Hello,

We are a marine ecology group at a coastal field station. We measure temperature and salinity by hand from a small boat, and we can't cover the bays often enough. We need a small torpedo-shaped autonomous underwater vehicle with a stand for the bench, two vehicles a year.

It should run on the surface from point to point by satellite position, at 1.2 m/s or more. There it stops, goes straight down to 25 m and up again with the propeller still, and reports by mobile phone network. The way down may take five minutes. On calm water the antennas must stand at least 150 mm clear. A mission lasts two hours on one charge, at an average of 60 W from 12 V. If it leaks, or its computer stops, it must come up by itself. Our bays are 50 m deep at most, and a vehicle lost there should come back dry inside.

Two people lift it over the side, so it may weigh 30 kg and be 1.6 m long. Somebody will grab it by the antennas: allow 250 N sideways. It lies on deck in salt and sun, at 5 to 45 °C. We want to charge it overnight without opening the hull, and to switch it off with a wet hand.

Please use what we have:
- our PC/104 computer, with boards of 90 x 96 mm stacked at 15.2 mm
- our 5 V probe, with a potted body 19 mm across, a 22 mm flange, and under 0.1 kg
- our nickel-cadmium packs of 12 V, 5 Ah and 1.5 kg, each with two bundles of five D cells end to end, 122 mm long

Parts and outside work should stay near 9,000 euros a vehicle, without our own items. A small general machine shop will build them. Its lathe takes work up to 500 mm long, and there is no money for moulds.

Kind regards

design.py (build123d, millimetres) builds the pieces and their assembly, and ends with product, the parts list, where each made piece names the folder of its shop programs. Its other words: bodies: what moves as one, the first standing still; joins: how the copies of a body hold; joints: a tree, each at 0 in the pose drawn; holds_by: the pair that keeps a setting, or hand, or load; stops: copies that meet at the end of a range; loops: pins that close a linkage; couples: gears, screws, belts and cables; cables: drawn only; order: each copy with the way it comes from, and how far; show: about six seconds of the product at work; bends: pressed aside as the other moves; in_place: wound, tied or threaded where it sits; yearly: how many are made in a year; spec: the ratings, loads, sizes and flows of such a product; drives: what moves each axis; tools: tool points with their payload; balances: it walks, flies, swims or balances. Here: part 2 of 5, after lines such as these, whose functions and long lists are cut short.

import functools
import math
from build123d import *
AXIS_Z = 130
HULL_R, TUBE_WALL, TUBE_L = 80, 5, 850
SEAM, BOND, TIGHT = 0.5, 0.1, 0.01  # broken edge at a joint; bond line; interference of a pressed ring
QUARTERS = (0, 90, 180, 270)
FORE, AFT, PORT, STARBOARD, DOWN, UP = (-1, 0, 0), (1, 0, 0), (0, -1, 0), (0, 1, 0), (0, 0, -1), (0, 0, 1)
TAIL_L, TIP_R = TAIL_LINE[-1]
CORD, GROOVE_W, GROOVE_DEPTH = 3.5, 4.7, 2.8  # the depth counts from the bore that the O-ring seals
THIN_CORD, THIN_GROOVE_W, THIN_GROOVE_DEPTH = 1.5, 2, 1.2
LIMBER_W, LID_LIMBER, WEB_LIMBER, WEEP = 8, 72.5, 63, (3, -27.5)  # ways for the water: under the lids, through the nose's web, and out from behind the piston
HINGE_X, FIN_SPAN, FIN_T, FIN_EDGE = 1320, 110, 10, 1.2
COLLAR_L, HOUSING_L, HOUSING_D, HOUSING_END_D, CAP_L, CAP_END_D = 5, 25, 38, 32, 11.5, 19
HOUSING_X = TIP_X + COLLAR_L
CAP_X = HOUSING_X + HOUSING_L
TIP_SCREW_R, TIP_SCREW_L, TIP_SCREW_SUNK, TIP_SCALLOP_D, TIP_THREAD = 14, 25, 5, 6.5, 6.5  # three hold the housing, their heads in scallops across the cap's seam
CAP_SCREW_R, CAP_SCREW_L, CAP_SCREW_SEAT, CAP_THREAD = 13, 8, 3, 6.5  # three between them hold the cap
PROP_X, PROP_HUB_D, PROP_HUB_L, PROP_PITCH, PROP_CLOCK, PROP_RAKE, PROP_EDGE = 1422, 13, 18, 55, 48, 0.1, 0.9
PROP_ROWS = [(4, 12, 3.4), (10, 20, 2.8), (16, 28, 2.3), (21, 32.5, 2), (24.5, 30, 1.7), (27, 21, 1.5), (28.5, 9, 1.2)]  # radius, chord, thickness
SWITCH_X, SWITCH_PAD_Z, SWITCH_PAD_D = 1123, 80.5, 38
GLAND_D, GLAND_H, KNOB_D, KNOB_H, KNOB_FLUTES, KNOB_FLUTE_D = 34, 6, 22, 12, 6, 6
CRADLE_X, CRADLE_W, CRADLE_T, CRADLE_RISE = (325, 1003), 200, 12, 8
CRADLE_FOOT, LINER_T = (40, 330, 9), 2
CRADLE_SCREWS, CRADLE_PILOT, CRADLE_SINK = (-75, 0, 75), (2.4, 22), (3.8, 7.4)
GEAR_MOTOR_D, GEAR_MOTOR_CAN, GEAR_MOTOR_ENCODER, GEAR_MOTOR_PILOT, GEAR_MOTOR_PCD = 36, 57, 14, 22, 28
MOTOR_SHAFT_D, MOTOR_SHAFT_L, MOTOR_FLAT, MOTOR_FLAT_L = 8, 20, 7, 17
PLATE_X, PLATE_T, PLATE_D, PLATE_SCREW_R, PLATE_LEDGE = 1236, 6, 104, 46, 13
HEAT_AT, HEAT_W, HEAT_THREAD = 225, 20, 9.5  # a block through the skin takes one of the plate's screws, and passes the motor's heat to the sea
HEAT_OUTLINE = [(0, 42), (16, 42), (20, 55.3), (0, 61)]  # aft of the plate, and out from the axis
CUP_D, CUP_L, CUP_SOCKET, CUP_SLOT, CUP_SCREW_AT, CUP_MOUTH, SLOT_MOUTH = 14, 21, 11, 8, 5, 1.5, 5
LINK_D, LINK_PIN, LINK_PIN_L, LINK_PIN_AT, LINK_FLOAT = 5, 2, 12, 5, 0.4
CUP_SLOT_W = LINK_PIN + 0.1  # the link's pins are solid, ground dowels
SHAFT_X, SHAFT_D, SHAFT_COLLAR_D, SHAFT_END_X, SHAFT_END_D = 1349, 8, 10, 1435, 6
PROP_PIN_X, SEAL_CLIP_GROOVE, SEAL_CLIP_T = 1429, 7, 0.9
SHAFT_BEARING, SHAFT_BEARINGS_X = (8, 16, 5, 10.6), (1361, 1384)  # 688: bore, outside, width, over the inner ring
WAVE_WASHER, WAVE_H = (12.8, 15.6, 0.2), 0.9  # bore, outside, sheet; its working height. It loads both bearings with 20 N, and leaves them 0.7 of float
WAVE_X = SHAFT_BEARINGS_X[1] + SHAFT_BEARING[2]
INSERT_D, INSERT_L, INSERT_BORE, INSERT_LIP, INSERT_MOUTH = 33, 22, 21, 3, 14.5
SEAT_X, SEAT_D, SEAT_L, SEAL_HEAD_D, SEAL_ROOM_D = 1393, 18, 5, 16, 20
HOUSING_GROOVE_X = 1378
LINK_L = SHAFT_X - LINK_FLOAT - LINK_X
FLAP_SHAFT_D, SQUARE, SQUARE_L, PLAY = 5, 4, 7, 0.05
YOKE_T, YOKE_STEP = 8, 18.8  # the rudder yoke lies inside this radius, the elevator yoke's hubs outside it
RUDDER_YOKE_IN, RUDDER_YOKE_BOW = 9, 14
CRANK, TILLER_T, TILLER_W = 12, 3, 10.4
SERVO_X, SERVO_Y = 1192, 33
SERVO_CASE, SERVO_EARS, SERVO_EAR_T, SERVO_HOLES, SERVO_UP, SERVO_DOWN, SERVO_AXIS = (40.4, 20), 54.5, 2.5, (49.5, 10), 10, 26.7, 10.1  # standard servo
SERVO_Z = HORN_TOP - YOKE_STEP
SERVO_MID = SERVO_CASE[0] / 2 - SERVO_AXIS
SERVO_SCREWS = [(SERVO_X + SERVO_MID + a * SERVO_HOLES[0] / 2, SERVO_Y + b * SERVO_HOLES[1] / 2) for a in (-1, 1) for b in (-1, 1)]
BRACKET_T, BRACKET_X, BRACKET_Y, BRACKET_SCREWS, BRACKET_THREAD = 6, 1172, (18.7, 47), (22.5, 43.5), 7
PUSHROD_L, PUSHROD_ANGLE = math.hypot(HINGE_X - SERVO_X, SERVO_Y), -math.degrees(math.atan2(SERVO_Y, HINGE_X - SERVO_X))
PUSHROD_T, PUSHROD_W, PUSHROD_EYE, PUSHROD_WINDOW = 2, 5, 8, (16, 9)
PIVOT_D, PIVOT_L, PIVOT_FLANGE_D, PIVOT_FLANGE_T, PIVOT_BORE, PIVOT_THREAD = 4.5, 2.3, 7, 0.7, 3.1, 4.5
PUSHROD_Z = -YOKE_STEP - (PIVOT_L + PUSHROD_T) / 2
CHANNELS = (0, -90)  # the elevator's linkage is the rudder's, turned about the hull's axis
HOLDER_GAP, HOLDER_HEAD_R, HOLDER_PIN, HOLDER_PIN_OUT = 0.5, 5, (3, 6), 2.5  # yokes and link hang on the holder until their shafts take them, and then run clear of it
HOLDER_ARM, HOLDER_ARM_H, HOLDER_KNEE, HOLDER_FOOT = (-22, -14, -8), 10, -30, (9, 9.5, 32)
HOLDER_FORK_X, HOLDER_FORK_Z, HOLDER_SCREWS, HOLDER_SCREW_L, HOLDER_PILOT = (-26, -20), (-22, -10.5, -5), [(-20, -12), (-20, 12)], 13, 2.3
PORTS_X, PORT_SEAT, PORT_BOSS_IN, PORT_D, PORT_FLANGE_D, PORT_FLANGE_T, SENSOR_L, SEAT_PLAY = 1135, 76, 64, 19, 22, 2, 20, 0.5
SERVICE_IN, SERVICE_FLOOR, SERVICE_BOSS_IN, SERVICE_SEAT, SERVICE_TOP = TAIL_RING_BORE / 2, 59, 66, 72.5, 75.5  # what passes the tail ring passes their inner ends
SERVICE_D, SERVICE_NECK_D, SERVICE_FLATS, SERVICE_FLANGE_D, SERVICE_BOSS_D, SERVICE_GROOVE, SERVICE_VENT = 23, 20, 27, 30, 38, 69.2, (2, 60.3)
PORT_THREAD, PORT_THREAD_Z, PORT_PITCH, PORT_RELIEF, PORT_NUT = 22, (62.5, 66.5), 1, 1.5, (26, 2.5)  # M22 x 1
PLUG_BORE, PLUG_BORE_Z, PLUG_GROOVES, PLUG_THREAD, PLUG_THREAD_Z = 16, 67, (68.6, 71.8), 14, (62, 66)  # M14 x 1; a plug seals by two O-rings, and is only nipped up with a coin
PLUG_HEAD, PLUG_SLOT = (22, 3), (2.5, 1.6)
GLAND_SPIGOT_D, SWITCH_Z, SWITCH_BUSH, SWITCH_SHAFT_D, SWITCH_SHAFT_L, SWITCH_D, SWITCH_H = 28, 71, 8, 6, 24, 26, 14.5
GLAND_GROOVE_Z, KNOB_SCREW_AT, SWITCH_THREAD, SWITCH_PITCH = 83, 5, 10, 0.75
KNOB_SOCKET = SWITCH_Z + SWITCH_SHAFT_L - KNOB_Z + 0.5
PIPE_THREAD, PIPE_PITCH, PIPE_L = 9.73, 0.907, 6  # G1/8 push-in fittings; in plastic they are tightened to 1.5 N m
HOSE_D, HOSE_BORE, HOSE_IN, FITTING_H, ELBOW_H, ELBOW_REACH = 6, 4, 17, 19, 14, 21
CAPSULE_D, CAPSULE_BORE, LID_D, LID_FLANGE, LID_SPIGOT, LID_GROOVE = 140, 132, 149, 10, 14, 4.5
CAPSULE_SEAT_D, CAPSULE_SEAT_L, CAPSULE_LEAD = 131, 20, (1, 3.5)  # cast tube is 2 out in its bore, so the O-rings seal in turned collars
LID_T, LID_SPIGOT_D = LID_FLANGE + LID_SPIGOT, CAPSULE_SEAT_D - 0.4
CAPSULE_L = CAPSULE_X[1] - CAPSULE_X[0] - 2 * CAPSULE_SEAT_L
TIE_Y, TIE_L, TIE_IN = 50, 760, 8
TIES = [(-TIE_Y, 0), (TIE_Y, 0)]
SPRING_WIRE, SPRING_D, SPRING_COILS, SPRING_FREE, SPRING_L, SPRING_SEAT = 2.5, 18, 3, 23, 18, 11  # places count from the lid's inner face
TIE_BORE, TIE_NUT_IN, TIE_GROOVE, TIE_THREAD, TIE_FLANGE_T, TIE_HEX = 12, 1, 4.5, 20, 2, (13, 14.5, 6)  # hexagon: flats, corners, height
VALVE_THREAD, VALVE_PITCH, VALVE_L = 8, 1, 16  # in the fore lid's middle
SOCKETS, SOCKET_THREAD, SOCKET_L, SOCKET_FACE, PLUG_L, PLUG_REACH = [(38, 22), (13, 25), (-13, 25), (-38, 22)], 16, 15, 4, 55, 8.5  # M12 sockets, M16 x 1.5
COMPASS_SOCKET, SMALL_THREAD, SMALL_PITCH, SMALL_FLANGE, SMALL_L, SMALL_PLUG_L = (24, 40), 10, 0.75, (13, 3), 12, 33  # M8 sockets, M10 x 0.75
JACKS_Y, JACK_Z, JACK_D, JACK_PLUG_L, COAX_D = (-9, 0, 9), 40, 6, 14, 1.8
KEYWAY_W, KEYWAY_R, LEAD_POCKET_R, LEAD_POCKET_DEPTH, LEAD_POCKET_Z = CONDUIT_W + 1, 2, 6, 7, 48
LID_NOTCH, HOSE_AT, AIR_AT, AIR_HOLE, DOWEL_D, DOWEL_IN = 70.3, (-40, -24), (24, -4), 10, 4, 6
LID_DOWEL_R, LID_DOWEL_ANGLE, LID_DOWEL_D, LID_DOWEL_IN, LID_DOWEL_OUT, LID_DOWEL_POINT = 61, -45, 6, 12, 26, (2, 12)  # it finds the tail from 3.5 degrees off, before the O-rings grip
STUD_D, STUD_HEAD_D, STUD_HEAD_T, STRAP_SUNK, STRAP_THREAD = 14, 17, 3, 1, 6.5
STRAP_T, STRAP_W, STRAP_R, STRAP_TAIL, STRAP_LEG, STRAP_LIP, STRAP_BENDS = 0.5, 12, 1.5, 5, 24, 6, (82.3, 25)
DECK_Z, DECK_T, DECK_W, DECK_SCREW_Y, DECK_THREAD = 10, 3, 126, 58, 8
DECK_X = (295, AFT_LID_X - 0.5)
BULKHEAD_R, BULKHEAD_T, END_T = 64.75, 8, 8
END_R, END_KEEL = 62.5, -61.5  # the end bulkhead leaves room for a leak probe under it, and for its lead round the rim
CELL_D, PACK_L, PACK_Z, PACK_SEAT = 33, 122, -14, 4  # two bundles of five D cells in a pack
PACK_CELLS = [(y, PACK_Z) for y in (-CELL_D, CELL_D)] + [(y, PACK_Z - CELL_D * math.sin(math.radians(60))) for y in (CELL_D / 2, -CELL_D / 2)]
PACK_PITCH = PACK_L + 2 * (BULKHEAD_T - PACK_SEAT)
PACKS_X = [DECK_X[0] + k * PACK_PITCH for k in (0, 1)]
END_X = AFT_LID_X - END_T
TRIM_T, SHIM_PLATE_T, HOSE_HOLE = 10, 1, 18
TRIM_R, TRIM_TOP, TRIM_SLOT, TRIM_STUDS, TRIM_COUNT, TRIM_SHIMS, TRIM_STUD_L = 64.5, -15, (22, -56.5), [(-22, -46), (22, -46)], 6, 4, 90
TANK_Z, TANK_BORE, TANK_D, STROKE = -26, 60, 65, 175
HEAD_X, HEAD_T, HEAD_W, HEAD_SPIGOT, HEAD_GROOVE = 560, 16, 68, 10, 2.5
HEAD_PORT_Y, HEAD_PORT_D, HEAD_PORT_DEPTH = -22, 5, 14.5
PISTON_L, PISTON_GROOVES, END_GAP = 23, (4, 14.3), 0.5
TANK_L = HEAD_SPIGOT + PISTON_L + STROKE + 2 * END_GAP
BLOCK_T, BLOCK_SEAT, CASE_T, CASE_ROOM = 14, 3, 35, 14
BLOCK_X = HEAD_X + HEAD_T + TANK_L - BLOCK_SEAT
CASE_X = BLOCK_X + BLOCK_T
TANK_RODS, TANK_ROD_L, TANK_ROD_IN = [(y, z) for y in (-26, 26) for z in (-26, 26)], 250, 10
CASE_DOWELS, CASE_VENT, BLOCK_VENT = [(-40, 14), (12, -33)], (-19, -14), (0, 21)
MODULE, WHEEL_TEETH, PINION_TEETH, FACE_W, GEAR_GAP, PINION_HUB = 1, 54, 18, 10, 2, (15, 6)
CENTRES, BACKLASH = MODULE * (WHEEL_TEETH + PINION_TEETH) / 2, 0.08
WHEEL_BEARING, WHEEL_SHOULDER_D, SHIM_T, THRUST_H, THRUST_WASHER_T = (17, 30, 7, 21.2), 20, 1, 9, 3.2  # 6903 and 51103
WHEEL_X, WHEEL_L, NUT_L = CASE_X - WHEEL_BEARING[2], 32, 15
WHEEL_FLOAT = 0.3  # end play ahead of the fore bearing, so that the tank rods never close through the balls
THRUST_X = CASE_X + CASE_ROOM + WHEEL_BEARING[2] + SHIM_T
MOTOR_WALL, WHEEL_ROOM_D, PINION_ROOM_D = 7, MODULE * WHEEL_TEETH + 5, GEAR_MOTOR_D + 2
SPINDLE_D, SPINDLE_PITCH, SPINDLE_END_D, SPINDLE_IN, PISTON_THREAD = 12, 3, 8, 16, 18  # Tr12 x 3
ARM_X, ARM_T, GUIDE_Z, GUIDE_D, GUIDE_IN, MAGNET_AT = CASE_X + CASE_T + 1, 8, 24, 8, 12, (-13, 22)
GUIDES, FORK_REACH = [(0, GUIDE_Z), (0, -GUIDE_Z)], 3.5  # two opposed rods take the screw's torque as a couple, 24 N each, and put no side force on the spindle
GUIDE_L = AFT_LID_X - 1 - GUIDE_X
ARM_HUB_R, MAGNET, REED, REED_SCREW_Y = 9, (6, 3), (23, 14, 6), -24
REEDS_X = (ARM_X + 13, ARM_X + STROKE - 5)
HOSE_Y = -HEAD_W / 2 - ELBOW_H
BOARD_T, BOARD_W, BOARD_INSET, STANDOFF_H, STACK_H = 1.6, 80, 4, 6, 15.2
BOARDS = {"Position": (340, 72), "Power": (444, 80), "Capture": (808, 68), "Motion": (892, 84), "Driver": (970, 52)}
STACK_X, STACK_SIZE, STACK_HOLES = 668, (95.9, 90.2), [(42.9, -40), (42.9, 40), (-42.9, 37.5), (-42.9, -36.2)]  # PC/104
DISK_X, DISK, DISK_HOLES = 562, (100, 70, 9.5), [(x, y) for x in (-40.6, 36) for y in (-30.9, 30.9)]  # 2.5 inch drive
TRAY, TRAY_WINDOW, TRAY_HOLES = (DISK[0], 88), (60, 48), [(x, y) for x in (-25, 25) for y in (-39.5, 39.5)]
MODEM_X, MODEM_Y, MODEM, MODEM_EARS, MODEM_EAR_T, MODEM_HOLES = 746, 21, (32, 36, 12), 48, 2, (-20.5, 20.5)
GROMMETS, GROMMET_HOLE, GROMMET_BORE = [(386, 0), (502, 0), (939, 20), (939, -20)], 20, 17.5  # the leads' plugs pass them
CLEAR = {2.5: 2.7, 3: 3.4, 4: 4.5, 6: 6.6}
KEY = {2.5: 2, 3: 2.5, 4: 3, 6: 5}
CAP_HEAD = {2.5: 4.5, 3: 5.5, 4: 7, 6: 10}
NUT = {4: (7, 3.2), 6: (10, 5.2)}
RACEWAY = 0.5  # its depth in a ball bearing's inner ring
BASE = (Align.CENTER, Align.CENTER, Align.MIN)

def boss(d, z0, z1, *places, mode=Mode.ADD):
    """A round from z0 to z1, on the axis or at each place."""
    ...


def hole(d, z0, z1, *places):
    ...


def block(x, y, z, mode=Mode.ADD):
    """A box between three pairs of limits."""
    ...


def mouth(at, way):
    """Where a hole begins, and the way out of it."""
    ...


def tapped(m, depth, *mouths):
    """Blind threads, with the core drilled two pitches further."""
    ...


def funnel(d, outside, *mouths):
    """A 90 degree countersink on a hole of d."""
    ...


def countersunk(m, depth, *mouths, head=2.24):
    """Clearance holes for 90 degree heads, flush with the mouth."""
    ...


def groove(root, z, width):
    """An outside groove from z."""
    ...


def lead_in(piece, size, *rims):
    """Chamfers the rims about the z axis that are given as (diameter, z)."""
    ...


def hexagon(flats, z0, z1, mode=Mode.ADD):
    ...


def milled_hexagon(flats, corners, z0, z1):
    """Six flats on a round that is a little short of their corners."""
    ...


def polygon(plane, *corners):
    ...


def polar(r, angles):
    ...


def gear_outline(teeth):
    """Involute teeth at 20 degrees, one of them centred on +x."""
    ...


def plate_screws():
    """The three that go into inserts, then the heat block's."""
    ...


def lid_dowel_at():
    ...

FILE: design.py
def make_pushrod():
    with BuildPart() as rod:
        with BuildSketch() as outline:
            Rectangle(PUSHROD_L, PUSHROD_W, align=(Align.MIN, Align.CENTER))
            with Locations((0, 0), (PUSHROD_L, 0)):
                Circle(PUSHROD_EYE / 2)
            fillet(outline.vertices().filter_by(lambda v: abs(abs(v.Y) - PUSHROD_W / 2) < 0.01), 4)
        extrude(amount=PUSHROD_T)
        hole(PIVOT_D, 0, PUSHROD_T, (0, 0), (PUSHROD_L, 0))
    return rod.part


def make_pivot_bush():
    with BuildPart() as bush:
        boss(PIVOT_D - PLAY, 0, PIVOT_L)
        boss(PIVOT_FLANGE_D, PIVOT_L, PIVOT_L + PIVOT_FLANGE_T)
        hole(PIVOT_BORE, 0, PIVOT_L + PIVOT_FLANGE_T)
    return bush.part


def holder_mouths():
    """Where the holder's pins stand out: into both of the rudder yoke's squares, and into the tiller's."""
    return [mouth(Vector(way) * (reach - HOLDER_GAP), way) for way, reach in ((UP, RUDDER_YOKE_IN), (DOWN, RUDDER_YOKE_IN), (PORT, YOKE_STEP - TILLER_T))]


def make_yoke_holder():
    """x counts from the hinge."""
    plate, cheek, (outer, inner, neck) = PLATE_X + PLATE_T - HINGE_X, TILLER_T + HOLDER_GAP - YOKE_STEP, HOLDER_ARM
    (foot_l, foot_w, foot_h), (low, crotch, high), rod = HOLDER_FOOT, HOLDER_FORK_Z, (PUSHROD_Z - HOLDER_GAP, PUSHROD_Z + PUSHROD_T + HOLDER_GAP)
    with BuildPart() as holder:
        with BuildSketch() as head:
            Circle(HOLDER_HEAD_R)
            Rectangle(2 * HOLDER_HEAD_R, -cheek, align=(Align.CENTER, Align.MAX))
        extrude(head.sketch, RUDDER_YOKE_IN - HOLDER_GAP, both=True)
        extrude(polygon(Plane.XY, (plate, outer), (HOLDER_KNEE, cheek), (0, cheek), (0, neck), (HOLDER_KNEE, neck), (plate, inner)), -HOLDER_ARM_H)
        block((plate, plate + foot_l), (inner - foot_w, inner), (-foot_h / 2, foot_h / 2))
        # a fork over the elevator's pushrod keeps the tiller on its pin
        block(HOLDER_FORK_X, (rod[0] - 2.5, cheek + 1), (low, high))
        block(HOLDER_FORK_X, rod, (low, crotch), Mode.SUBTRACT)
        # a jaw round the drive link
        with BuildSketch(Plane.YZ) as jaw:
            with Locations((HOLDER_HEAD_R, 0)):
                SlotCenterToCenter(2 * HOLDER_HEAD_R, LINK_D + 2 * HOLDER_GAP)
        extrude(jaw.sketch, HOLDER_HEAD_R + 1, both=True, mode=Mode.SUBTRACT)
        hole(HOLDER_PIN[0], HOLDER_PIN_OUT - HOLDER_PIN[1], 0, *holder_mouths())
        hole(HOLDER_PILOT, -foot_l, 0, *[mouth((plate, *p), FORE) for p in HOLDER_SCREWS])
    return holder.part


# ---------------------------------------------------------------- Drive frame in the tail
def both_channels(y, z):
    """A place of the rudder's linkage across the hull, and its twin of the elevator's."""
    return [(y, z), (z, -y)]


def make_motor_plate():
    with BuildPart() as plate:
        with BuildSketch():
            Circle(PLATE_D / 2)
            Circle(GEAR_MOTOR_PILOT / 2 + 0.1, mode=Mode.SUBTRACT)
            for turn, place in zip(CHANNELS, both_channels(SERVO_Y, PUSHROD_Z + PUSHROD_T / 2)):
                with Locations(place):
                    RectangleRounded(*PUSHROD_WINDOW, 3, rotation=turn, mode=Mode.SUBTRACT)
            with Locations(*polar(SERVO_Y, (90, 180))):  # finger holes
                Circle(10, mode=Mode.SUBTRACT)
        extrude(amount=PLATE_T)
        hole(CLEAR[4], 0, PLATE_T, *plate_screws())
        hole(CLEAR[3], 0, PLATE_T, *polar(GEAR_MOTOR_PCD / 2, [a + 45 for a in QUARTERS]), *HOLDER_SCREWS)
        hole(CLEAR[3], 0, PLATE_T, *[p for y in BRACKET_SCREWS for p in both_channels(y, SERVO_Z + BRACKET_T / 2)])
    return plate.part


def make_heat_block():
    """x counts from the motor plate, z out from the hull's axis."""
    with BuildPart() as heat:  # bonded in with the plate screwed against it; heat paste lies between them
        extrude(polygon(Plane.XZ, *HEAT_OUTLINE), HEAT_W / 2, both=True)
        tapped(4, HEAT_THREAD, mouth((0, 0, PLATE_SCREW_R), FORE))
    return heat.part


def make_servo_bracket():
    """x counts from the motor plate, y from the hull's axis."""
    with BuildPart() as bracket:
        with BuildSketch() as outline:
            with Locations((0, BRACKET_Y[0])):
                Rectangle(PLATE_X - BRACKET_X, BRACKET_Y[1] - BRACKET_Y[0], align=(Align.MAX, Align.MIN))
            with Locations((SERVO_X + SERVO_MID - PLATE_X, SERVO_Y - SERVO_CASE[1] / 2 - 0.3)):
                Rectangle(SERVO_CASE[0] + 0.5, 2 * SERVO_CASE[1], align=(Align.CENTER, Align.MIN), mode=Mode.SUBTRACT)
            fillet(outline.vertices(), 1)
        extrude(amount=BRACKET_T)
        hole(3, 0, BRACKET_T, *[(x - PLATE_X, y) for x, y in SERVO_SCREWS])
        tapped(3, BRACKET_THREAD, *[mouth((0, y, BRACKET_T / 2), (1, 0, 0)) for y in BRACKET_SCREWS])
    return bracket.part


def make_coupling_cup():
    with BuildPart() as cup:
        boss(CUP_D, 0, CUP_L)
        hole(SHAFT_D, 0, CUP_SOCKET)
        hole(LINK_D + 0.2, 0, CUP_L)
        lead_in(cup, 0.5, (CUP_D, 0), (CUP_D, CUP_L), (SHAFT_D, 0))
        lead_in(cup, CUP_MOUTH, (LINK_D + 0.2, CUP_L))
        block((-CUP_SLOT_W / 2, CUP_SLOT_W / 2), (-CUP_D, CUP_D), (CUP_L - CUP_SLOT, CUP_L), Mode.SUBTRACT)
        extrude(polygon(Plane.XZ, (0, CUP_L - SLOT_MOUTH / 2), (SLOT_MOUTH / 2, CUP_L), (-SLOT_MOUTH / 2, CUP_L)), CUP_D, both=True, mode=Mode.SUBTRACT)  # leads the pin in
        hole(4, 0, CUP_D, mouth((0, 0, CUP_SCREW_AT), (1, 0, 0)))
    return cup.part


def make_drive_link():
    with BuildPart() as link:
        boss(LINK_D, 0, LINK_L)
        lead_in(link, 0.5, (LINK_D, 0), (LINK_D, LINK_L))
        hole(LINK_PIN, -LINK_D, LINK_D, *[mouth((0, 0, z), (0, 1, 0)) for z in (LINK_PIN_AT, LINK_L - LINK_PIN_AT)])
    return link.part


def make_propeller_shaft():
    at = lambda x: x - SHAFT_X
    with BuildPart() as shaft:
        boss(SHAFT_D, 0, at(PROP_X))
        boss(SHAFT_COLLAR_D, at(SHAFT_BEARINGS_X[0] + SHAFT_BEARING[2]), at(SHAFT_BEARINGS_X[1]))
        boss(SHAFT_END_D - PLAY, at(PROP_X), at(SHAFT_END_X))
        lead_in(shaft, 0.5, (SHAFT_D, 0), (SHAFT_D, at(PROP_X)), (SHAFT_END_D - PLAY, at(SHAFT_END_X)))
        groove(SEAL_CLIP_GROOVE, at(CAP_X), SEAL_CLIP_T + 0.05)
        block((MOTOR_FLAT - SHAFT_D / 2, SHAFT_D), (-SHAFT_D, SHAFT_D), (0, CUP_SOCKET - 1.5), Mode.SUBTRACT)
        hole(LINK_PIN, -SHAFT_D, SHAFT_D, mouth((0, 0, at(PROP_PIN_X)), (1, 0, 0)))
    return shaft.part


def tip_screws():
    return polar(TIP_SCREW_R, range(90, 360, 120))


def cap_screws():
    return polar(CAP_SCREW_R, range(30, 360, 120))


def make_tip_insert():
    with BuildPart() as insert:
        boss(INSERT_D, -INSERT_L, 0)
        Cone(TIP_R, HOUSING_D / 2, COLLAR_L, align=BASE)
        hole(INSERT_MOUTH, -INSERT_L, 0)  # this lip holds the forward bearing
        hole(INSERT_BORE, INSERT_LIP - INSERT_L, COLLAR_L)
        lead_in(insert, 0.5, (INSERT_D, -INSERT_L), (INSERT_BORE, COLLAR_L))
        tapped(3, TIP_THREAD, *[mouth((*p, COLLAR_L), (0, 0, 1)) for p in tip_screws()])
    return insert.part


def make_seal_housing():
    at = lambda x: x - HOUSING_X
    bore, front, spigot = SHAFT_BEARING[1], at(SHAFT_BEARINGS_X[0]) + 0.2, INSERT_BORE - PLAY
    with BuildPart() as housing:
        boss(spigot, front, 0)
        Cone(HOUSING_D / 2, HOUSING_END_D / 2, HOUSING_L, align=BASE)
        hole(SHAFT_COLLAR_D + 3, front, HOUSING_L)
        hole(bore, front, at(WAVE_X) + WAVE_H)
        hole(SEAT_D, at(SEAT_X), HOUSING_L)
        hole(SEAL_ROOM_D, at(SEAT_X) + SEAT_L, HOUSING_L)
        lead_in(housing, 0.5, (spigot, front), (bore, front), (SEAT_D, at(SEAT_X) + SEAT_L))
        lead_in(housing, 0.3, (HOUSING_D, 0), (HOUSING_END_D, HOUSING_L), (SEAL_ROOM_D, HOUSING_L))
        groove(INSERT_BORE - 2 * THIN_GROOVE_DEPTH, at(HOUSING_GROOVE_X), THIN_GROOVE_W)
        hole(CLEAR[3], 0, HOUSING_L, *tip_screws())
        hole(TIP_SCALLOP_D, HOUSING_L - TIP_SCREW_SUNK, HOUSING_L, *tip_screws())
        tapped(2.5, CAP_THREAD, *[mouth((*p, HOUSING_L), (0, 0, 1)) for p in cap_screws()])
    return housing.part


def make_seal_cap():
    pilot = SEAL_ROOM_D - 2 * PLAY
    with BuildPart() as cap:
        revolve(polygon(Plane.XZ, (0, -2), (pilot / 2, -2), (pilot / 2, 0), (HOUSING_END_D / 2, 0), (HOUSING_END_D / 2 - 0.5, CAP_SCREW_SEAT), (CAP_END_D / 2, CAP_L), (0, CAP_L)), Axis.Z)
        hole(SEAL_HEAD_D + 1, -2, CAP_SCREW_SEAT)
        hole(SHAFT_D + 1, 0, CAP_L)  # the gap round the shaft wets the seal
        lead_in(cap, 0.3, (pilot, -2))
        hole(TIP_SCALLOP_D, 0, CAP_L, *tip_screws())
        hole(CLEAR[2.5], 0, CAP_L, *cap_screws())
        hole(CAP_HEAD[2.5] + 1, CAP_SCREW_SEAT, CAP_L, *cap_screws())
    return cap.part


def make_propeller():
    with BuildPart() as blade:  # right-handed
        for r, chord, thick in PROP_ROWS:
            with BuildSketch(Plane.YZ.offset(r)):
                with BuildLine(Pos(0, PROP_HUB_L / 2 + PROP_RAKE * r) * Rot(0, 0, math.degrees(math.atan2(PROP_PITCH, 2 * math.pi * r)))):
                    for side in (-1, 1):  # two arcs, with blunt edges
                        ThreePointArc((-chord / 2, side * PROP_EDGE / 2), (0, side * thick / 2), (chord / 2, side * PROP_EDGE / 2))
                        Line((side * chord / 2, -PROP_EDGE / 2), (side * chord / 2, PROP_EDGE / 2))
                make_face()
        loft()
    with BuildPart() as propeller:
        boss(PROP_HUB_D, 0, PROP_HUB_L)
        fillet(propeller.edges().sort_by(Axis.Z)[-1], 4)
        with PolarLocations(0, 3, start_angle=PROP_CLOCK):
            add(blade.part)
        hole(SHAFT_END_D + 0.1, 0, SHAFT_END_X - PROP_X + 1)
        hole(LINK_PIN, -PROP_HUB_D / 2 - 0.5, PROP_HUB_D / 2 + 0.5, mouth((0, 0, PROP_PIN_X - PROP_X), (1, 0, 0)))
    return propeller.part


# ---------------------------------------------------------------- Through the tail's skin: z out from the hull's axis
def make_switch_gland():
    top = SWITCH_PAD_Z + GLAND_H
    with BuildPart() as gland:
        boss(GLAND_SPIGOT_D, SWITCH_Z, SWITCH_PAD_Z)
        boss(GLAND_D, SWITCH_PAD_Z, top)
        hole(SWITCH_SHAFT_D + 0.1, SWITCH_Z, top)
        hole(SWITCH_THREAD, SWITCH_Z, SWITCH_Z + SWITCH_BUSH + 1)
        hole(round(SWITCH_THREAD - SWITCH_PITCH + 0.01, 1), SWITCH_Z, SWITCH_Z + SWITCH_BUSH + 1 + 2 * SWITCH_PITCH)
        hole(SWITCH_SHAFT_D + 2 * THIN_GROOVE_DEPTH, GLAND_GROOVE_Z, GLAND_GROOVE_Z + THIN_GROOVE_W)
        lead_in(gland, 1, (GLAND_D, top), (GLAND_SPIGOT_D, SWITCH_Z))
    return gland.part


def knob_flutes():
    return polar(KNOB_D / 2 + 2, range(30, 360, 360 // KNOB_FLUTES))


def make_knob():
    with BuildPart() as knob:
        boss(KNOB_D, 0, KNOB_H)
        hole(SWITCH_SHAFT_D, 0, KNOB_SOCKET)
        lead_in(knob, 1, (KNOB_D, KNOB_H))
        lead_in(knob, 0.3, (SWITCH_SHAFT_D, 0))
        hole(KNOB_FLUTE_D, 0, KNOB_H, *knob_flutes())
        hole(3, 0, KNOB_D, mouth((0, 0, KNOB_SCREW_AT), (1, 0, 0)))
    return knob.part


def make_sea_port():
    top = PORT_SEAT + PORT_FLANGE_T
    with BuildPart() as port:
        boss(PORT_D, PORT_BOSS_IN, PORT_SEAT)
        boss(PORT_FLANGE_D, PORT_SEAT, top)
        hole(PIPE_THREAD, PORT_BOSS_IN, top)
        lead_in(port, 0.5, (PORT_D, PORT_BOSS_IN), (PORT_FLANGE_D, top))
    return port.part


def plugged_port(piece, back_thread):
    """What the service port and the purge port share."""
    (first, last), root = PORT_THREAD_Z, SERVICE_D - 2 * THIN_GROOVE_DEPTH
    boss(SERVICE_NECK_D, SERVICE_IN, first)
    boss(PORT_THREAD, first, last)
    boss(root, last, last + PORT_RELIEF)
    boss(SERVICE_D - 2 * PLAY, last + PORT_RELIEF, SERVICE_SEAT)
    groove(root, SERVICE_GROOVE, THIN_GROOVE_W)
    milled_hexagon(SERVICE_FLATS, SERVICE_FLANGE_D, SERVICE_SEAT, SERVICE_TOP)
    hole(back_thread, SERVICE_IN, SERVICE_TOP)
    hole(PLUG_THREAD - PORT_PITCH, SERVICE_FLOOR, SERVICE_TOP)
    hole(PLUG_THREAD, SERVICE_FLOOR + PORT_RELIEF, SERVICE_TOP)
    hole(PLUG_BORE, PLUG_BORE_Z, SERVICE_TOP)
    lead_in(piece, 0.6, (SERVICE_NECK_D, SERVICE_IN), (PORT_THREAD, first), (PLUG_BORE, SERVICE_TOP))


def make_service_port():
    vent_d, vent_z = SERVICE_VENT
    with BuildPart() as port:
        plugged_port(port, SMALL_THREAD)
        hole(vent_d, -SERVICE_D, SERVICE_D, mouth((0, 0, vent_z), FORE))
    return port.part


def make_purge_port():
    with BuildPart() as port:
        plugged_port(port, PIPE_THREAD)
    return port.part


def make_service_plug():
    (first, last), (head_d, head_t), (slot_w, slot_depth) = PLUG_THREAD_Z, PLUG_HEAD, PLUG_SLOT
    top = SERVICE_TOP + head_t
    with BuildPart() as plug:  # of acetal, which neither galls nor seizes with salt
        boss(PLUG_THREAD, first, last)
        boss(PLUG_THREAD - PORT_RELIEF, last, last + PORT_RELIEF)
        boss(PLUG_BORE - 2 * PLAY, last + PORT_RELIEF, SERVICE_TOP)
        for z in PLUG_GROOVES:
            groove(PLUG_BORE - 2 * THIN_GROOVE_DEPTH, z, THIN_GROOVE_W)
        boss(head_d, SERVICE_TOP, top)
        lead_in(plug, 0.6, (PLUG_THREAD, first), (head_d, top))
        block((-head_d, head_d), (-slot_w / 2, slot_w / 2), (top - slot_depth, top), Mode.SUBTRACT)
    return plug.part


# ---------------------------------------------------------------- Capsule
def make_capsule_collar():
    bore, outside, (ease, lead) = CAPSULE_SEAT_D / 2, CAPSULE_D / 2, CAPSULE_LEAD
    with BuildPart() as collar:  # cemented on, since the tube is too long for the lathe
        revolve(polygon(Plane.XZ, (bore + ease, 0), (outside, 0), (outside, CAPSULE_SEAT_L), (bore + 0.5, CAPSULE_SEAT_L), (bore, CAPSULE_SEAT_L - 1), (bore, lead)), Axis.Z)
    return collar.part

def make_capsule_tube():
    with BuildPart() as tube:
        boss(CAPSULE_D, 0, CAPSULE_L)
        hole(CAPSULE_BORE, 0, CAPSULE_L)
    return tube.part


def keyway(floor=LID_NOTCH, corner=KEYWAY_R, width=KEYWAY_W):
    """The outline of a way in the top of a lid's rim."""
    with BuildSketch() as outline:
        with Locations((0, floor)):
            RectangleRounded(width, LID_D / 2 + 2 * corner + 3 - floor, corner, align=(Align.CENTER, Align.MIN))
    return outline.sketch


def limber():
    """The outline of the bilge's way under a lid."""
    return Rot(0, 0, 180) * keyway(LID_LIMBER, width=LIMBER_W)


def capsule_lid(piece):
    """What both lids share: z runs from the inner face outward."""
    boss(LID_SPIGOT_D, 0, LID_SPIGOT)
    boss(LID_D, LID_SPIGOT, LID_T)
    lead_in(piece, 1, (LID_SPIGOT_D, 0), (LID_D, LID_T))
    groove(CAPSULE_SEAT_D - 2 * GROOVE_DEPTH, LID_GROOVE, GROOVE_W)
    extrude(Plane.XY.offset(LID_SPIGOT) * keyway(), LID_FLANGE, mode=Mode.SUBTRACT)  # slides along the conduit
    extrude(Plane.XY.offset(LID_SPIGOT) * limber(), LID_FLANGE, mode=Mode.SUBTRACT)


def make_fore_lid():
    with BuildPart() as lid:
        capsule_lid(lid)
        hole(TIE_BORE, 0, LID_T, *TIES)
        hole(SPRING_D + 1, SPRING_SEAT, LID_T, *TIES)
        funnel(TIE_BORE, TIE_BORE + 1, *[mouth((*p, SPRING_SEAT), UP) for p in TIES])
        hole(VALVE_THREAD, 0, LID_T)
    return lid.part


def make_tie_nut():
    """z counts from the fore lid's inner face."""
    flange, (flats, corners, height) = SPRING_SEAT + SPRING_L, TIE_HEX
    with BuildPart() as nut:
        boss(TIE_BORE - 2 * PLAY, TIE_NUT_IN, flange)
        lead_in(nut, 0.5, (TIE_BORE - 2 * PLAY, TIE_NUT_IN))
        groove(TIE_BORE - 2 * THIN_GROOVE_DEPTH, TIE_GROOVE, THIN_GROOVE_W)
        boss(SPRING_D, flange, flange + TIE_FLANGE_T)
        milled_hexagon(flats, corners, flange + TIE_FLANGE_T, flange + TIE_FLANGE_T + height)
        tapped(6, TIE_THREAD, mouth((0, 0, TIE_NUT_IN), DOWN))
    return nut.part


def make_tie_spring():
    with BuildPart() as spring:  # at its fitted length
        boss(SPRING_D, 0, SPRING_L)
        hole(SPRING_D - 2 * SPRING_WIRE, 0, SPRING_L)
    return spring.part


def make_aft_lid():
    with BuildPart() as lid:
        capsule_lid(lid)
        hole(SOCKET_THREAD, 0, LID_T, *SOCKETS)
        hole(PIPE_THREAD, 0, LID_T, HOSE_AT, AIR_AT)
        hole(SMALL_THREAD, 0, LID_T, COMPASS_SOCKET)
        hole(LID_DOWEL_D + BOND, LID_T - LID_DOWEL_IN, LID_T, lid_dowel_at())
        # heat studs, and the ways of their straps round the rim
        hole(STUD_D, 0, LID_T, *TIES)
        hole(STUD_HEAD_D, LID_T - STRAP_SUNK - STUD_HEAD_T, LID_T, *TIES)
        for side in (-1, 1):
            block(sorted((side * TIE_Y, side * LID_D)), (-STUD_HEAD_D / 2, STUD_HEAD_D / 2), (LID_T - STRAP_SUNK, LID_T), Mode.SUBTRACT)
            block(sorted((side * LID_NOTCH, side * LID_D)), (-LID_D, LID_D), (LID_SPIGOT, LID_T), Mode.SUBTRACT)
        # pocket and jacks for the mast's leads
        extrude(Plane.XY.offset(LID_T) * keyway(LEAD_POCKET_Z, LEAD_POCKET_R), -LEAD_POCKET_DEPTH, mode=Mode.SUBTRACT)
        hole(JACK_D, 0, LID_T, *[(y, JACK_Z) for y in JACKS_Y])
    return lid.part


def make_lid_dowel():
    tip, taper = LID_DOWEL_POINT
    with BuildPart() as dowel:
        boss(LID_DOWEL_D, -LID_DOWEL_IN, LID_DOWEL_OUT - taper)
        lead_in(dowel, 0.5, (LID_DOWEL_D, -LID_DOWEL_IN))
        with Locations((0, 0, LID_DOWEL_OUT - taper)):
            Cone(LID_DOWEL_D / 2, tip / 2, taper, align=BASE)
    return dowel.part


def make_heat_stud():
    top = LID_T - STRAP_SUNK
    with BuildPart() as stud:  # anchors a tie rod, and leads part of the chassis' heat through the lid; the rest leaves through the capsule's wall
        boss(STUD_D - BOND, 0, top - STUD_HEAD_T)
        boss(STUD_HEAD_D - 2 * BOND, top - STUD_HEAD_T, top)
        lead_in(stud, 0.5, (STUD_D - BOND, 0))
        tapped(6, TIE_IN + 1.5, mouth((0, 0, 0), (0, 0, -1)))
        tapped(3, STRAP_THREAD, mouth((0, 0, top), (0, 0, 1)))
    return stud.part


def strap_flats():
    """Lengths of the heat strap's three straight parts."""
    return STRAP_TAIL + LID_NOTCH - TIE_Y - 0.6, STRAP_LEG, STRAP_LIP


def make_heat_strap():
    with BuildPart() as strap:  # screwed to a stud at the origin; its knee presses on the hull's bore
        with BuildSketch(Plane.XZ):
            with BuildLine():
                end = Line((-STRAP_TAIL, STRAP_T / 2), (strap_flats()[0] - STRAP_TAIL, STRAP_T / 2))
                for angle, length in zip(STRAP_BENDS, strap_flats()[1:]):
                    end = JernArc(end @ 1, end % 1, STRAP_R + STRAP_T / 2, -angle)
                    end = PolarLine(end @ 1, length, direction=end % 1)
            trace(line_width=STRAP_T)
        extrude(amount=STRAP_W / 2, both=True)
        hole(CLEAR[3], 0, STRAP_T)
    return strap.part


# ---------------------------------------------------------------- Chassis
def bulkhead_outline(axis_z=0, width=2 * BULKHEAD_R, r=BULKHEAD_R):
    """The capsule's section under the deck, about an axis so far above the hull's."""
    with BuildSketch() as outline:
        with Locations((0, -axis_z)):
            Circle(r)
        with Locations((0, DECK_Z - axis_z)):
            Rectangle(width, 2 * BULKHEAD_R, align=(Align.CENTER, Align.MAX), mode=Mode.INTERSECT)
        fillet(outline.vertices(), 2)
    return outline.sketch


def deck_mouths(thickness, axis_z=0):
    return [mouth((y, DECK_Z - axis_z, thickness / 2), (0, 1, 0)) for y in (-DECK_SCREW_Y, DECK_SCREW_Y)]


def hang_from_deck(thickness, axis_z=0):
    """Holes for the capsule's tie rods, and threads for two deck screws."""
    hole(CLEAR[6], 0, thickness, *[(y, z - axis_z) for y, z in TIES])
    tapped(3, DECK_THREAD, *deck_mouths(thickness, axis_z))


def pack_outline(play=0.0):
    with BuildSketch() as outline:
        Polygon(*PACK_CELLS, align=None)
        offset(amount=CELL_D / 2 + play)
    return outline.sketch


def make_pack_bulkhead():
    with BuildPart() as bulkhead:
        extrude(bulkhead_outline(), BULKHEAD_T)
        extrude(Plane.XY.offset(BULKHEAD_T) * pack_outline(0.3), PACK_SEAT, dir=(0, 0, -1), mode=Mode.SUBTRACT)
        hang_from_deck(BULKHEAD_T)
    return bulkhead.part


def make_end_bulkhead():
    with BuildPart() as bulkhead:
        extrude(bulkhead_outline(r=END_R), END_T)
        block((-END_R, END_R), (-BULKHEAD_R, END_KEEL), (0, END_T), Mode.SUBTRACT)
        hole(HOSE_HOLE, 0, END_T, HOSE_AT)
        hole(AIR_HOLE, 0, END_T, AIR_AT)
        hole(GUIDE_D + 0.1, 0, END_T, *[(y, TANK_Z + z) for y, z in GUIDES])
        hole(6, 0, END_T, *TRIM_STUDS)
        hang_from_deck(END_T)
    return bulkhead.part


def aft_plate(thickness):
    with BuildPart() as plate:
        with BuildSketch() as outline:
            Circle(TRIM_R)
            with Locations((0, TRIM_TOP)):
                Rectangle(2 * TRIM_R, 2 * TRIM_R, align=(Align.CENTER, Align.MIN), mode=Mode.SUBTRACT)
            with Locations((0, TRIM_SLOT[1])):  # the guide arm runs through it
                RectangleRounded(TRIM_SLOT[0], TRIM_R, 4, align=(Align.CENTER, Align.MIN), mode=Mode.SUBTRACT)
            with Locations((HOSE_AT[0], HOSE_AT[1] - HOSE_HOLE / 2)):
                SlotOverall(TRIM_R, HOSE_HOLE, rotation=90, align=(Align.MIN, Align.CENTER), mode=Mode.SUBTRACT)
            fillet(outline.vertices().group_by(Axis.Y)[-1], 1.5)
        extrude(amount=thickness)
        hole(CLEAR[6], 0, thickness, *TRIM_STUDS)
    return plate.part


def make_trim_plate():
    return aft_plate(TRIM_T)


def make_trim_shim():
    return aft_plate(SHIM_PLATE_T)


def board_holes(name):
    return [(a * (BOARDS[name][1] / 2 - BOARD_INSET), b * (BOARD_W / 2 - BOARD_INSET)) for a in (-1, 1) for b in (-1, 1)]


BULKHEAD_MIDDLES = [x + k for x in PACKS_X for k in (BULKHEAD_T / 2, PACK_PITCH - BULKHEAD_T / 2)] + [BLOCK_X + BLOCK_T / 2, CASE_X + CASE_T / 2, END_X + END_T / 2]
DECK_SCREWS = [(x, y) for x in BULKHEAD_MIDDLES for y in (-DECK_SCREW_Y, DECK_SCREW_Y)]
BOARD_POSTS = [(BOARDS[name][0] + x, y) for name in BOARDS for x, y in board_holes(name)]
STACK_POSTS = [(STACK_X + x, y) for x, y in STACK_HOLES]
DISK_SCREWS = [(DISK_X + x, y) for x, y in DISK_HOLES]
TRAY_POSTS = [(DISK_X + x, y) for x, y in TRAY_HOLES]
DECK_POSTS = BOARD_POSTS + STACK_POSTS + TRAY_POSTS
MODEM_SCREWS = [(MODEM_X + x, side * MODEM_Y) for side in (-1, 1) for x in MODEM_HOLES]
REED_SCREWS = [(x + k, REED_SCREW_Y) for x in REEDS_X for k in (-7, 7)]


def make_deck():
    """x counts from the nose tip."""
    with BuildPart() as deck:
        with BuildSketch():
            with Locations((sum(DECK_X) / 2, 0)):
                RectangleRounded(DECK_X[1] - DECK_X[0], DECK_W, 2)
        extrude(amount=DECK_T)
        hole(CLEAR[3], 0, DECK_T, *DECK_SCREWS)
        hole(3, 0, DECK_T, *DECK_POSTS, *MODEM_SCREWS, *REED_SCREWS)
        hole(GROMMET_HOLE, 0, DECK_T, *GROMMETS)
    return deck.part


def make_disk_tray():
    with BuildPart() as tray:  # lifts off with its disk
        with BuildSketch():
            RectangleRounded(*TRAY, 3)
            RectangleRounded(*TRAY_WINDOW, 5, mode=Mode.SUBTRACT)
        extrude(amount=DECK_T)
        hole(CLEAR[3], 0, DECK_T, *DISK_HOLES, *TRAY_HOLES)
    return tray.part


# ---------------------------------------------------------------- Ballast piston: about its own axis
def make_tank_tube():
    with BuildPart() as tube:
        boss(TANK_D, 0, TANK_L)
        hole(TANK_BORE, 0, TANK_L)
        lead_in(tube, 1, (TANK_BORE, 0), (TANK_BORE, TANK_L))
    return tube.part


def make_tank_head():
    top, spigot = HEAD_T + HEAD_SPIGOT, TANK_BORE - 0.2
    side = mouth((-HEAD_W / 2, 0, HEAD_T / 2), (-1, 0, 0))
    with BuildPart() as head:
        boss(spigot, HEAD_T, top)
        lead_in(head, 1, (spigot, top))
        groove(TANK_BORE - 2 * GROOVE_DEPTH, HEAD_T + HEAD_GROOVE, GROOVE_W)
        extrude(bulkhead_outline(TANK_Z, HEAD_W), HEAD_T)
        hole(CLEAR[4], 0, HEAD_T, *TANK_RODS)
        hole(PIPE_THREAD, -PIPE_L - 2, 0, side)
        hole(round(PIPE_THREAD - PIPE_PITCH, 1), -HEAD_PORT_DEPTH, 0, side)
        hole(HEAD_PORT_D, HEAD_T / 2, top, (HEAD_PORT_Y, 0))
    return head.part


def make_piston():
    d = TANK_BORE - 0.3
    with BuildPart() as piston:
        boss(d, 0, PISTON_L)
        lead_in(piston, 1, (d, 0), (d, PISTON_L))
        for z in PISTON_GROOVES:
            groove(TANK_BORE - 2 * GROOVE_DEPTH, z, GROOVE_W)
        tapped(SPINDLE_END_D, PISTON_THREAD, mouth((0, 0, PISTON_L), (0, 0, 1)))
    return piston.part


def weep_mouth():
    return mouth((0, -BULKHEAD_R - TANK_Z, BLOCK_T / 2), (0, -1, 0))


def make_bearing_block():
    _, seat, width, _ = WHEEL_BEARING
    with BuildPart() as plate:
        extrude(bulkhead_outline(TANK_Z), BLOCK_T)
        hole(TANK_D + 0.1, 0, BLOCK_SEAT)
        hole(seat - 4, 0, BLOCK_T)
        hole(seat, BLOCK_T - width - WHEEL_FLOAT, BLOCK_T)
        lead_in(plate, 0.4, (seat, BLOCK_T), (TANK_D + 0.1, 0))
        hole(CLEAR[4], 0, BLOCK_T, *TANK_RODS, BLOCK_VENT)
        hole(DOWEL_D, 0, BLOCK_T, *CASE_DOWELS)
        hole(HOSE_D + 3, 0, BLOCK_T, (HOSE_Y, 0))
        hole(WEEP[0], 0, BLOCK_T, (0, WEEP[1]))
        hole(WEEP[0], -BULKHEAD_R - TANK_Z - WEEP[1], 0, weep_mouth())
        hang_from_deck(BLOCK_T, TANK_Z)
    return plate.part


def piston_motor_screws():
    return [(CENTRES + y, z) for y, z in polar(GEAR_MOTOR_PCD / 2, [a + 45 for a in QUARTERS])]


def make_gear_case():
    bore, seat, _, _ = WHEEL_BEARING
    with BuildPart() as case:
        extrude(bulkhead_outline(TANK_Z), CASE_T)
        with BuildSketch() as room:
            Circle(WHEEL_ROOM_D / 2)
            with Locations((CENTRES, 0)):
                Circle(PINION_ROOM_D / 2)
        extrude(amount=CASE_ROOM, mode=Mode.SUBTRACT)
        hole(seat, 0, THRUST_X + THRUST_H - CASE_X)
        hole(bore + 2, 0, CASE_T)
        lead_in(case, 0.4, (seat, CASE_ROOM))
        hole(GEAR_MOTOR_PILOT + 0.05, 0, CASE_T, (CENTRES, 0))
        hole(GEAR_MOTOR_D + 1, CASE_ROOM + MOTOR_WALL, CASE_T, (CENTRES, 0))
        countersunk(3, MOTOR_WALL, *[mouth((*p, CASE_ROOM), (0, 0, -1)) for p in piston_motor_screws()])
        tapped(4, TANK_ROD_IN + 1.5, *[mouth((*p, 0), (0, 0, -1)) for p in TANK_RODS])
        hole(DOWEL_D, 0, DOWEL_IN + 1, *CASE_DOWELS)
        hole(CLEAR[4], 0, CASE_T, CASE_VENT)
        hole(GUIDE_D + BOND, CASE_T - GUIDE_IN, CASE_T, *GUIDES)
        hole(HOSE_D + 3, 0, CASE_T, (HOSE_Y, 0))
        hang_from_deck(CASE_T, TANK_Z)
    return case.part


def make_nut_wheel():
    bore, _, width, _ = WHEEL_BEARING
    with BuildPart() as wheel:
        boss(bore + TIGHT, 0, WHEEL_L)
        boss(WHEEL_SHOULDER_D, width, width + CASE_ROOM)
        lead_in(wheel, 0.5, (bore + TIGHT, 0), (bore + TIGHT, WHEEL_L))
        extrude(Plane.XY.offset(width + GEAR_GAP) * gear_outline(WHEEL_TEETH), FACE_W)
        hole(SPINDLE_D, 0, NUT_L)
        hole(SPINDLE_D + 0.5, NUT_L, WHEEL_L)
    return wheel.part


def make_pinion():
    hub_d, hub_l = PINION_HUB
    with BuildPart() as pinion:
        extrude(gear_outline(PINION_TEETH), FACE_W)
        boss(hub_d, FACE_W, FACE_W + hub_l)
        hole(MOTOR_SHAFT_D, 0, FACE_W + hub_l)
        lead_in(pinion, 0.4, (MOTOR_SHAFT_D, FACE_W + hub_l), (hub_d, FACE_W + hub_l))
        hole(3, 0, hub_d, mouth((0, 0, FACE_W + hub_l / 2), (1, 0, 0)))
    return pinion.part


def guide_arm_outline():
    eye, lobe = 7.5, 5.5
    with BuildSketch() as outline:
        Circle(ARM_HUB_R)
        SlotCenterToCenter(2 * GUIDE_Z, 2 * eye, rotation=90)
        with Locations((MAGNET_AT[0] / 2, MAGNET_AT[1])):
            SlotCenterToCenter(-MAGNET_AT[0], 2 * lobe)
        fillet(outline.vertices().filter_by(lambda v: abs(abs(v.X) - eye) < 1 and 1 < abs(v.Y) < GUIDE_Z - 1 or -eye < v.X < -1 and v.Y > GUIDE_Z + 1), 3.5)
        with Locations((0, -GUIDE_Z - FORK_REACH)):
            Rectangle(2 * eye, eye, align=(Align.CENTER, Align.MAX), mode=Mode.SUBTRACT)
    return outline.sketch


def fork_slot():
    with BuildSketch() as outline:
        with Locations((0, -GUIDE_Z - GUIDE_D / 2)):
            SlotCenterToCenter(GUIDE_D + 2, GUIDE_D + 0.1, rotation=90)
    return outline.sketch


def make_guide_arm():
    with BuildPart() as arm:  # an eye on the upper rod and a fork on the lower, so that their spacing can't bind it
        extrude(guide_arm_outline(), ARM_T)
        extrude(fork_slot(), ARM_T, mode=Mode.SUBTRACT)
        hole(SPINDLE_END_D, 0, ARM_T)
        hole(GUIDE_D + 0.1, 0, ARM_T, GUIDES[0])
        hole(MAGNET[0] + BOND, ARM_T - MAGNET[1], ARM_T, MAGNET_AT)
        hole(4, 0, ARM_HUB_R + 1, mouth((0, 0, ARM_T / 2), (-1, 0, 0)))
    return arm.part


def make_guide_rod():
    with BuildPart() as rod:
        boss(GUIDE_D, 0, GUIDE_L)
        lead_in(rod, 0.5, (GUIDE_D, 0), (GUIDE_D, GUIDE_L))
    return rod.part


# ---------------------------------------------------------------- Boards, bare
def bare_board(length, width, holes):
    with BuildPart() as board:
        Box(length, width, BOARD_T, align=BASE)
        hole(3.2, 0, BOARD_T, *holes)
    return board.part


def make_position_board():
    return bare_board(BOARDS["Position"][1], BOARD_W, board_holes("Position"))


def make_power_board():
    return bare_board(BOARDS["Power"][1], BOARD_W, board_holes("Power"))


def make_capture_board():
    return bare_board(BOARDS["Capture"][1], BOARD_W, board_holes("Capture"))


def make_motion_board():
    return bare_board(BOARDS["Motion"][1], BOARD_W, board_holes("Motion"))


def make_communication_board():
    return bare_board(*STACK_SIZE, STACK_HOLES)


# ---------------------------------------------------------------- Cradles
def make_cradle_upright():
    """In the flat: x across the hull, y up from the bench."""
    notch = HULL_R + LINER_T
    with BuildPart() as upright:
        with BuildSketch():
            with Locations((0, CRADLE_FOOT[2])):
                Rectangle(CRADLE_W, AXIS_Z + CRADLE_RISE - CRADLE_FOOT[2], align=(Align.CENTER, Align.MIN))
            with Locations((0, AXIS_Z)):
                Circle(notch, mode=Mode.SUBTRACT)
                Rectangle(2 * notch, notch, align=(Align.CENTER, Align.MIN), mode=Mode.SUBTRACT)
        extrude(amount=CRADLE_T)
        hole(CRADLE_PILOT[0], -CRADLE_PILOT[1], 0, *[mouth((x, CRADLE_FOOT[2], CRADLE_T / 2), (0, -1, 0)) for x in CRADLE_SCREWS])
    return upright.part


def make_cradle_foot():
    with BuildPart() as foot:
        Box(*CRADLE_FOOT, align=BASE)
        with Locations(*[mouth((0, y, 0), (0, 0, -1)) for y in CRADLE_SCREWS]):
            CounterSinkHole(CRADLE_SINK[0] / 2, CRADLE_SINK[1] / 2, counter_sink_angle=90)
    return foot.part


def make_cradle_liner():
    with BuildPart() as liner:
        with BuildSketch():
            for r, mode in ((HULL_R + LINER_T, Mode.ADD), (HULL_R, Mode.SUBTRACT)):
                with Locations((0, HULL_R)):
                    SlotCenterToCenter(2 * HULL_R, 2 * r, rotation=90, mode=mode)
            with Locations((0, CRADLE_RISE)):
                Rectangle(4 * HULL_R, 4 * HULL_R, align=(Align.CENTER, Align.MAX), mode=Mode.INTERSECT)
        extrude(amount=CRADLE_T)
    return liner.part


# ---------------------------------------------------------------- Bought: fasteners, seals and bearings
def shank(piece, m, length):
    boss(m, -length, 0)
    lead_in(piece, 0.12 * m, (m, -length))


@functools.cache
def make_socket_screw(m, length):
    with BuildPart() as screw:
        shank(screw, m, length)
        boss(CAP_HEAD[m], 0, m)
        lead_in(screw, 0.08 * m, (CAP_HEAD[m], m))
        hexagon(KEY[m], 0.45 * m, m, Mode.SUBTRACT)
    return screw.part


@functools.cache
def make_button_screw(length):
    with BuildPart() as screw:  # M3
        shank(screw, 3, length)
        with BuildSketch(Plane.XZ):
            with BuildLine():
                Polyline((1.15, 1.65), (0, 1.65), (0, 0), (2.85, 0), (2.85, 0.25))
                RadiusArc((2.85, 0.25), (1.15, 1.65), -3)
            make_face()
        revolve(axis=Axis.Z)
        hexagon(2, 0.66, 1.65, Mode.SUBTRACT)
    return screw.part


def make_sunk_screw(m, length):
    with BuildPart() as screw:
        shank(screw, m, length)
        with Locations((0, 0, -0.62 * m)):
            Cone(m / 2, 1.12 * m, 0.62 * m, align=BASE)
        hexagon(KEY[m] - 0.5, -0.44 * m, 0, Mode.SUBTRACT)
    return screw.part


@functools.cache
def make_set_screw(m, length):
    with BuildPart() as screw:
        shank(screw, m, length)
        hexagon(m / 2, -0.39 * length, 0, Mode.SUBTRACT)
    return screw.part


def make_wood_screw():
    with BuildPart() as screw:  # 3.5 x 30
        revolve(polygon(Plane.XZ, (0, 0), (3.5, 0), (1.75, -1.75), (1.75, -25.8), (0.15, -30), (0, -30)), Axis.Z)
        for turn in (0, 90):
            Box(3.6, 0.8, 3.1, rotation=(0, 0, turn), mode=Mode.SUBTRACT)
    return screw.part


def make_tapping_screw():
    with BuildPart() as screw:  # 2.9
        revolve(polygon(Plane.XZ, (0, 2.4), (1.8, 2.4), (2.75, 1.4), (2.75, 0), (1.45, 0), (1.45, 2.3 - HOLDER_SCREW_L), (0.3, -HOLDER_SCREW_L), (0, -HOLDER_SCREW_L)), Axis.Z)
        for turn in (0, 90):
            with Locations((0, 0, 2.4)):
                Box(3, 0.7, 2.6, rotation=(0, 0, turn), mode=Mode.SUBTRACT)
    return screw.part


def make_threaded_rod(m, length):
    with BuildPart() as rod:
        shank(rod, m, length)
    return rod.part


def make_nut(m):
    with BuildPart() as nut:
        hexagon(NUT[m][0], 0, NUT[m][1])
        hole(m, 0, NUT[m][1])
    return nut.part


def make_lock_nut():
    with BuildPart() as nut:  # M6
        boss(9.4, 0, 7)
        lead_in(nut, 0.7, (9.4, 7))
        hexagon(NUT[6][0], 0, NUT[6][1])
        hole(6, 0, 7)
    return nut.part


def make_port_nut():
    with BuildPart() as nut:
        hexagon(PORT_NUT[0], 0, PORT_NUT[1])
        hole(PORT_THREAD, 0, PORT_NUT[1])
    return nut.part


def make_wave_washer():
    bore, outside, sheet = WAVE_WASHER
    wave = (WAVE_H - sheet) / 2
    turns = range(0, 360, 10)
    rims = [Edge.make_spline([(*p, wave + wave * math.cos(math.radians(3 * a))) for p, a in zip(polar(d / 2, turns), turns)], periodic=True) for d in (bore, outside)]
    with BuildPart() as washer:  # three waves
        extrude(Face.make_surface_from_curves(*rims), sheet, dir=UP)
    return washer.part


def make_washer(bore, outside, thick):
    with BuildPart() as washer:
        boss(outside, 0, thick)
        hole(bore, 0, thick)
    return washer.part


@functools.cache
def make_pin(d, length):
    with BuildPart() as pin:
        boss(d, 0, length)
        lead_in(pin, 0.1 * d, (d, 0), (d, length))
    return pin.part


@functools.cache
def make_spring_pin(d, length):
    with BuildPart() as pin:
        add(make_pin(d, length))
        hole(0.6 * d, 0, length)
        block((-0.06 * d, 0.06 * d), (-d, 0), (0, length), Mode.SUBTRACT)
    return pin.part


def make_magnet():
    with BuildPart() as magnet:
        boss(MAGNET[0], 0, MAGNET[1])
    return magnet.part


@functools.cache
def make_insert(m, outside, length):
    with BuildPart() as insert:
        boss(outside, -length, 0)
        hole(m, -length, 0)
    return insert.part


@functools.cache
def make_standoff(height):
    with BuildPart() as standoff:  # M3, male and female
        shank(standoff, 3, 6)
        hexagon(5.5, 0, height)
        hole(3, max(height - 7, 1), height)
    return standoff.part


@functools.cache
def make_o_ring(bore, cord):
    with BuildPart() as ring:
        Torus((bore + cord) / 2, cord / 2)
    return ring.part


def make_e_clip():
    with BuildPart() as clip:
        with BuildSketch():
            Circle(7)
            Circle(SEAL_CLIP_GROOVE / 2, mode=Mode.SUBTRACT)
            Rectangle(7, 5.8, align=(Align.MIN, Align.CENTER), mode=Mode.SUBTRACT)
        extrude(amount=SEAL_CLIP_T)
    return clip.part


def ball_track(bearing, play, mode):
    """The room that the balls sweep."""
    bore, outside, width, inner = bearing
    pitch = (bore + outside) / 4
    with Locations((0, 0, width / 2)):
        Torus(pitch, pitch - inner / 2 + RACEWAY - play, mode=mode)


def make_inner_ring(bearing):
    bore, _, width, outside = bearing
    with BuildPart() as ring:
        add(make_washer(bore, outside, width))
        ball_track(bearing, 0, Mode.SUBTRACT)
        lead_in(ring, 0.2, (bore, 0), (bore, width))
    return ring.part


def make_outer_ring(bearing):
    _, outside, width, inner = bearing
    with BuildPart() as ring:  # with its balls and shields
        boss(outside, 0, width)
        lead_in(ring, 0.2, (outside, 0), (outside, width))
        hole(inner + 0.1, 0, width)
        ball_track(bearing, PLAY, Mode.ADD)
        for z in (0, width - 0.3):
            hole(outside - (inner - bearing[0]), z, z + 0.3)
    return ring.part


def make_thrust_race():
    bore, outside, _, _ = WHEEL_BEARING
    with BuildPart() as race:  # the housing washer with the caged balls
        boss(outside - 0.03, 0, THRUST_WASHER_T)
        boss(outside - 1, THRUST_H / 2 - 0.8, THRUST_H / 2 + 0.8)
        with PolarLocations((bore + outside) / 4, 13):
            boss(4.2, THRUST_WASHER_T, THRUST_H - THRUST_WASHER_T)
        hole(bore + 1, 0, THRUST_H)
    return race.part


def make_seal_seat():
    return make_washer(SHAFT_D + 1, SEAT_D + 0.3, SEAT_L)  # a ceramic ring in a rubber cup


def make_seal_head():
    length = CAP_X - SEAT_X - SEAT_L
    with BuildPart() as head:  # carbon face, bellows and spring
        boss(SEAL_HEAD_D - 3, 0, length)
        for z in (1.5, 4.5, 7, length - 1.5):
            boss(SEAL_HEAD_D, z, z + 1.5)
        hole(SHAFT_D - 0.3, 0, length)
    return head.part


def make_buffer():
    with BuildPart() as buffer:
        with Locations((0, 0, -3)):
            Cone(4.2, 5, 3, align=BASE)
    return buffer.part


def make_grommet():
    d, barb, foot = GROMMET_HOLE - 0.1, GROMMET_HOLE + 1, -DECK_T - 0.1
    with BuildPart() as grommet:  # a snap bushing; z = 0 is the deck's top
        revolve(polygon(Plane.XZ, (0, 1.5), (d / 2 + 2, 1.5), (d / 2 + 2, 0), (d / 2, 0), (d / 2, foot), (barb / 2, foot), (d / 2 - 0.4, foot - 2.5), (0, foot - 2.5)), Axis.Z)
        hole(GROMMET_BORE, foot - 2.5, 1.5)
        lead_in(grommet, 0.4, (GROMMET_BORE, 1.5))
        for turn in range(0, 180, 45):  # the slits between its fingers
            Box(2 * barb, 1, 2.5 - foot, rotation=(0, 0, turn), align=(Align.CENTER, Align.CENTER, Align.MAX), mode=Mode.SUBTRACT)
    return grommet.part


def make_relief_valve():
    with BuildPart() as valve:  # a cartridge, flush with the lid; its poppet lies under the socket
        shank(valve, VALVE_THREAD, VALVE_L)
        hexagon(4, -3, 0, Mode.SUBTRACT)
        hole(4, -VALVE_L, -5)
    return valve.part
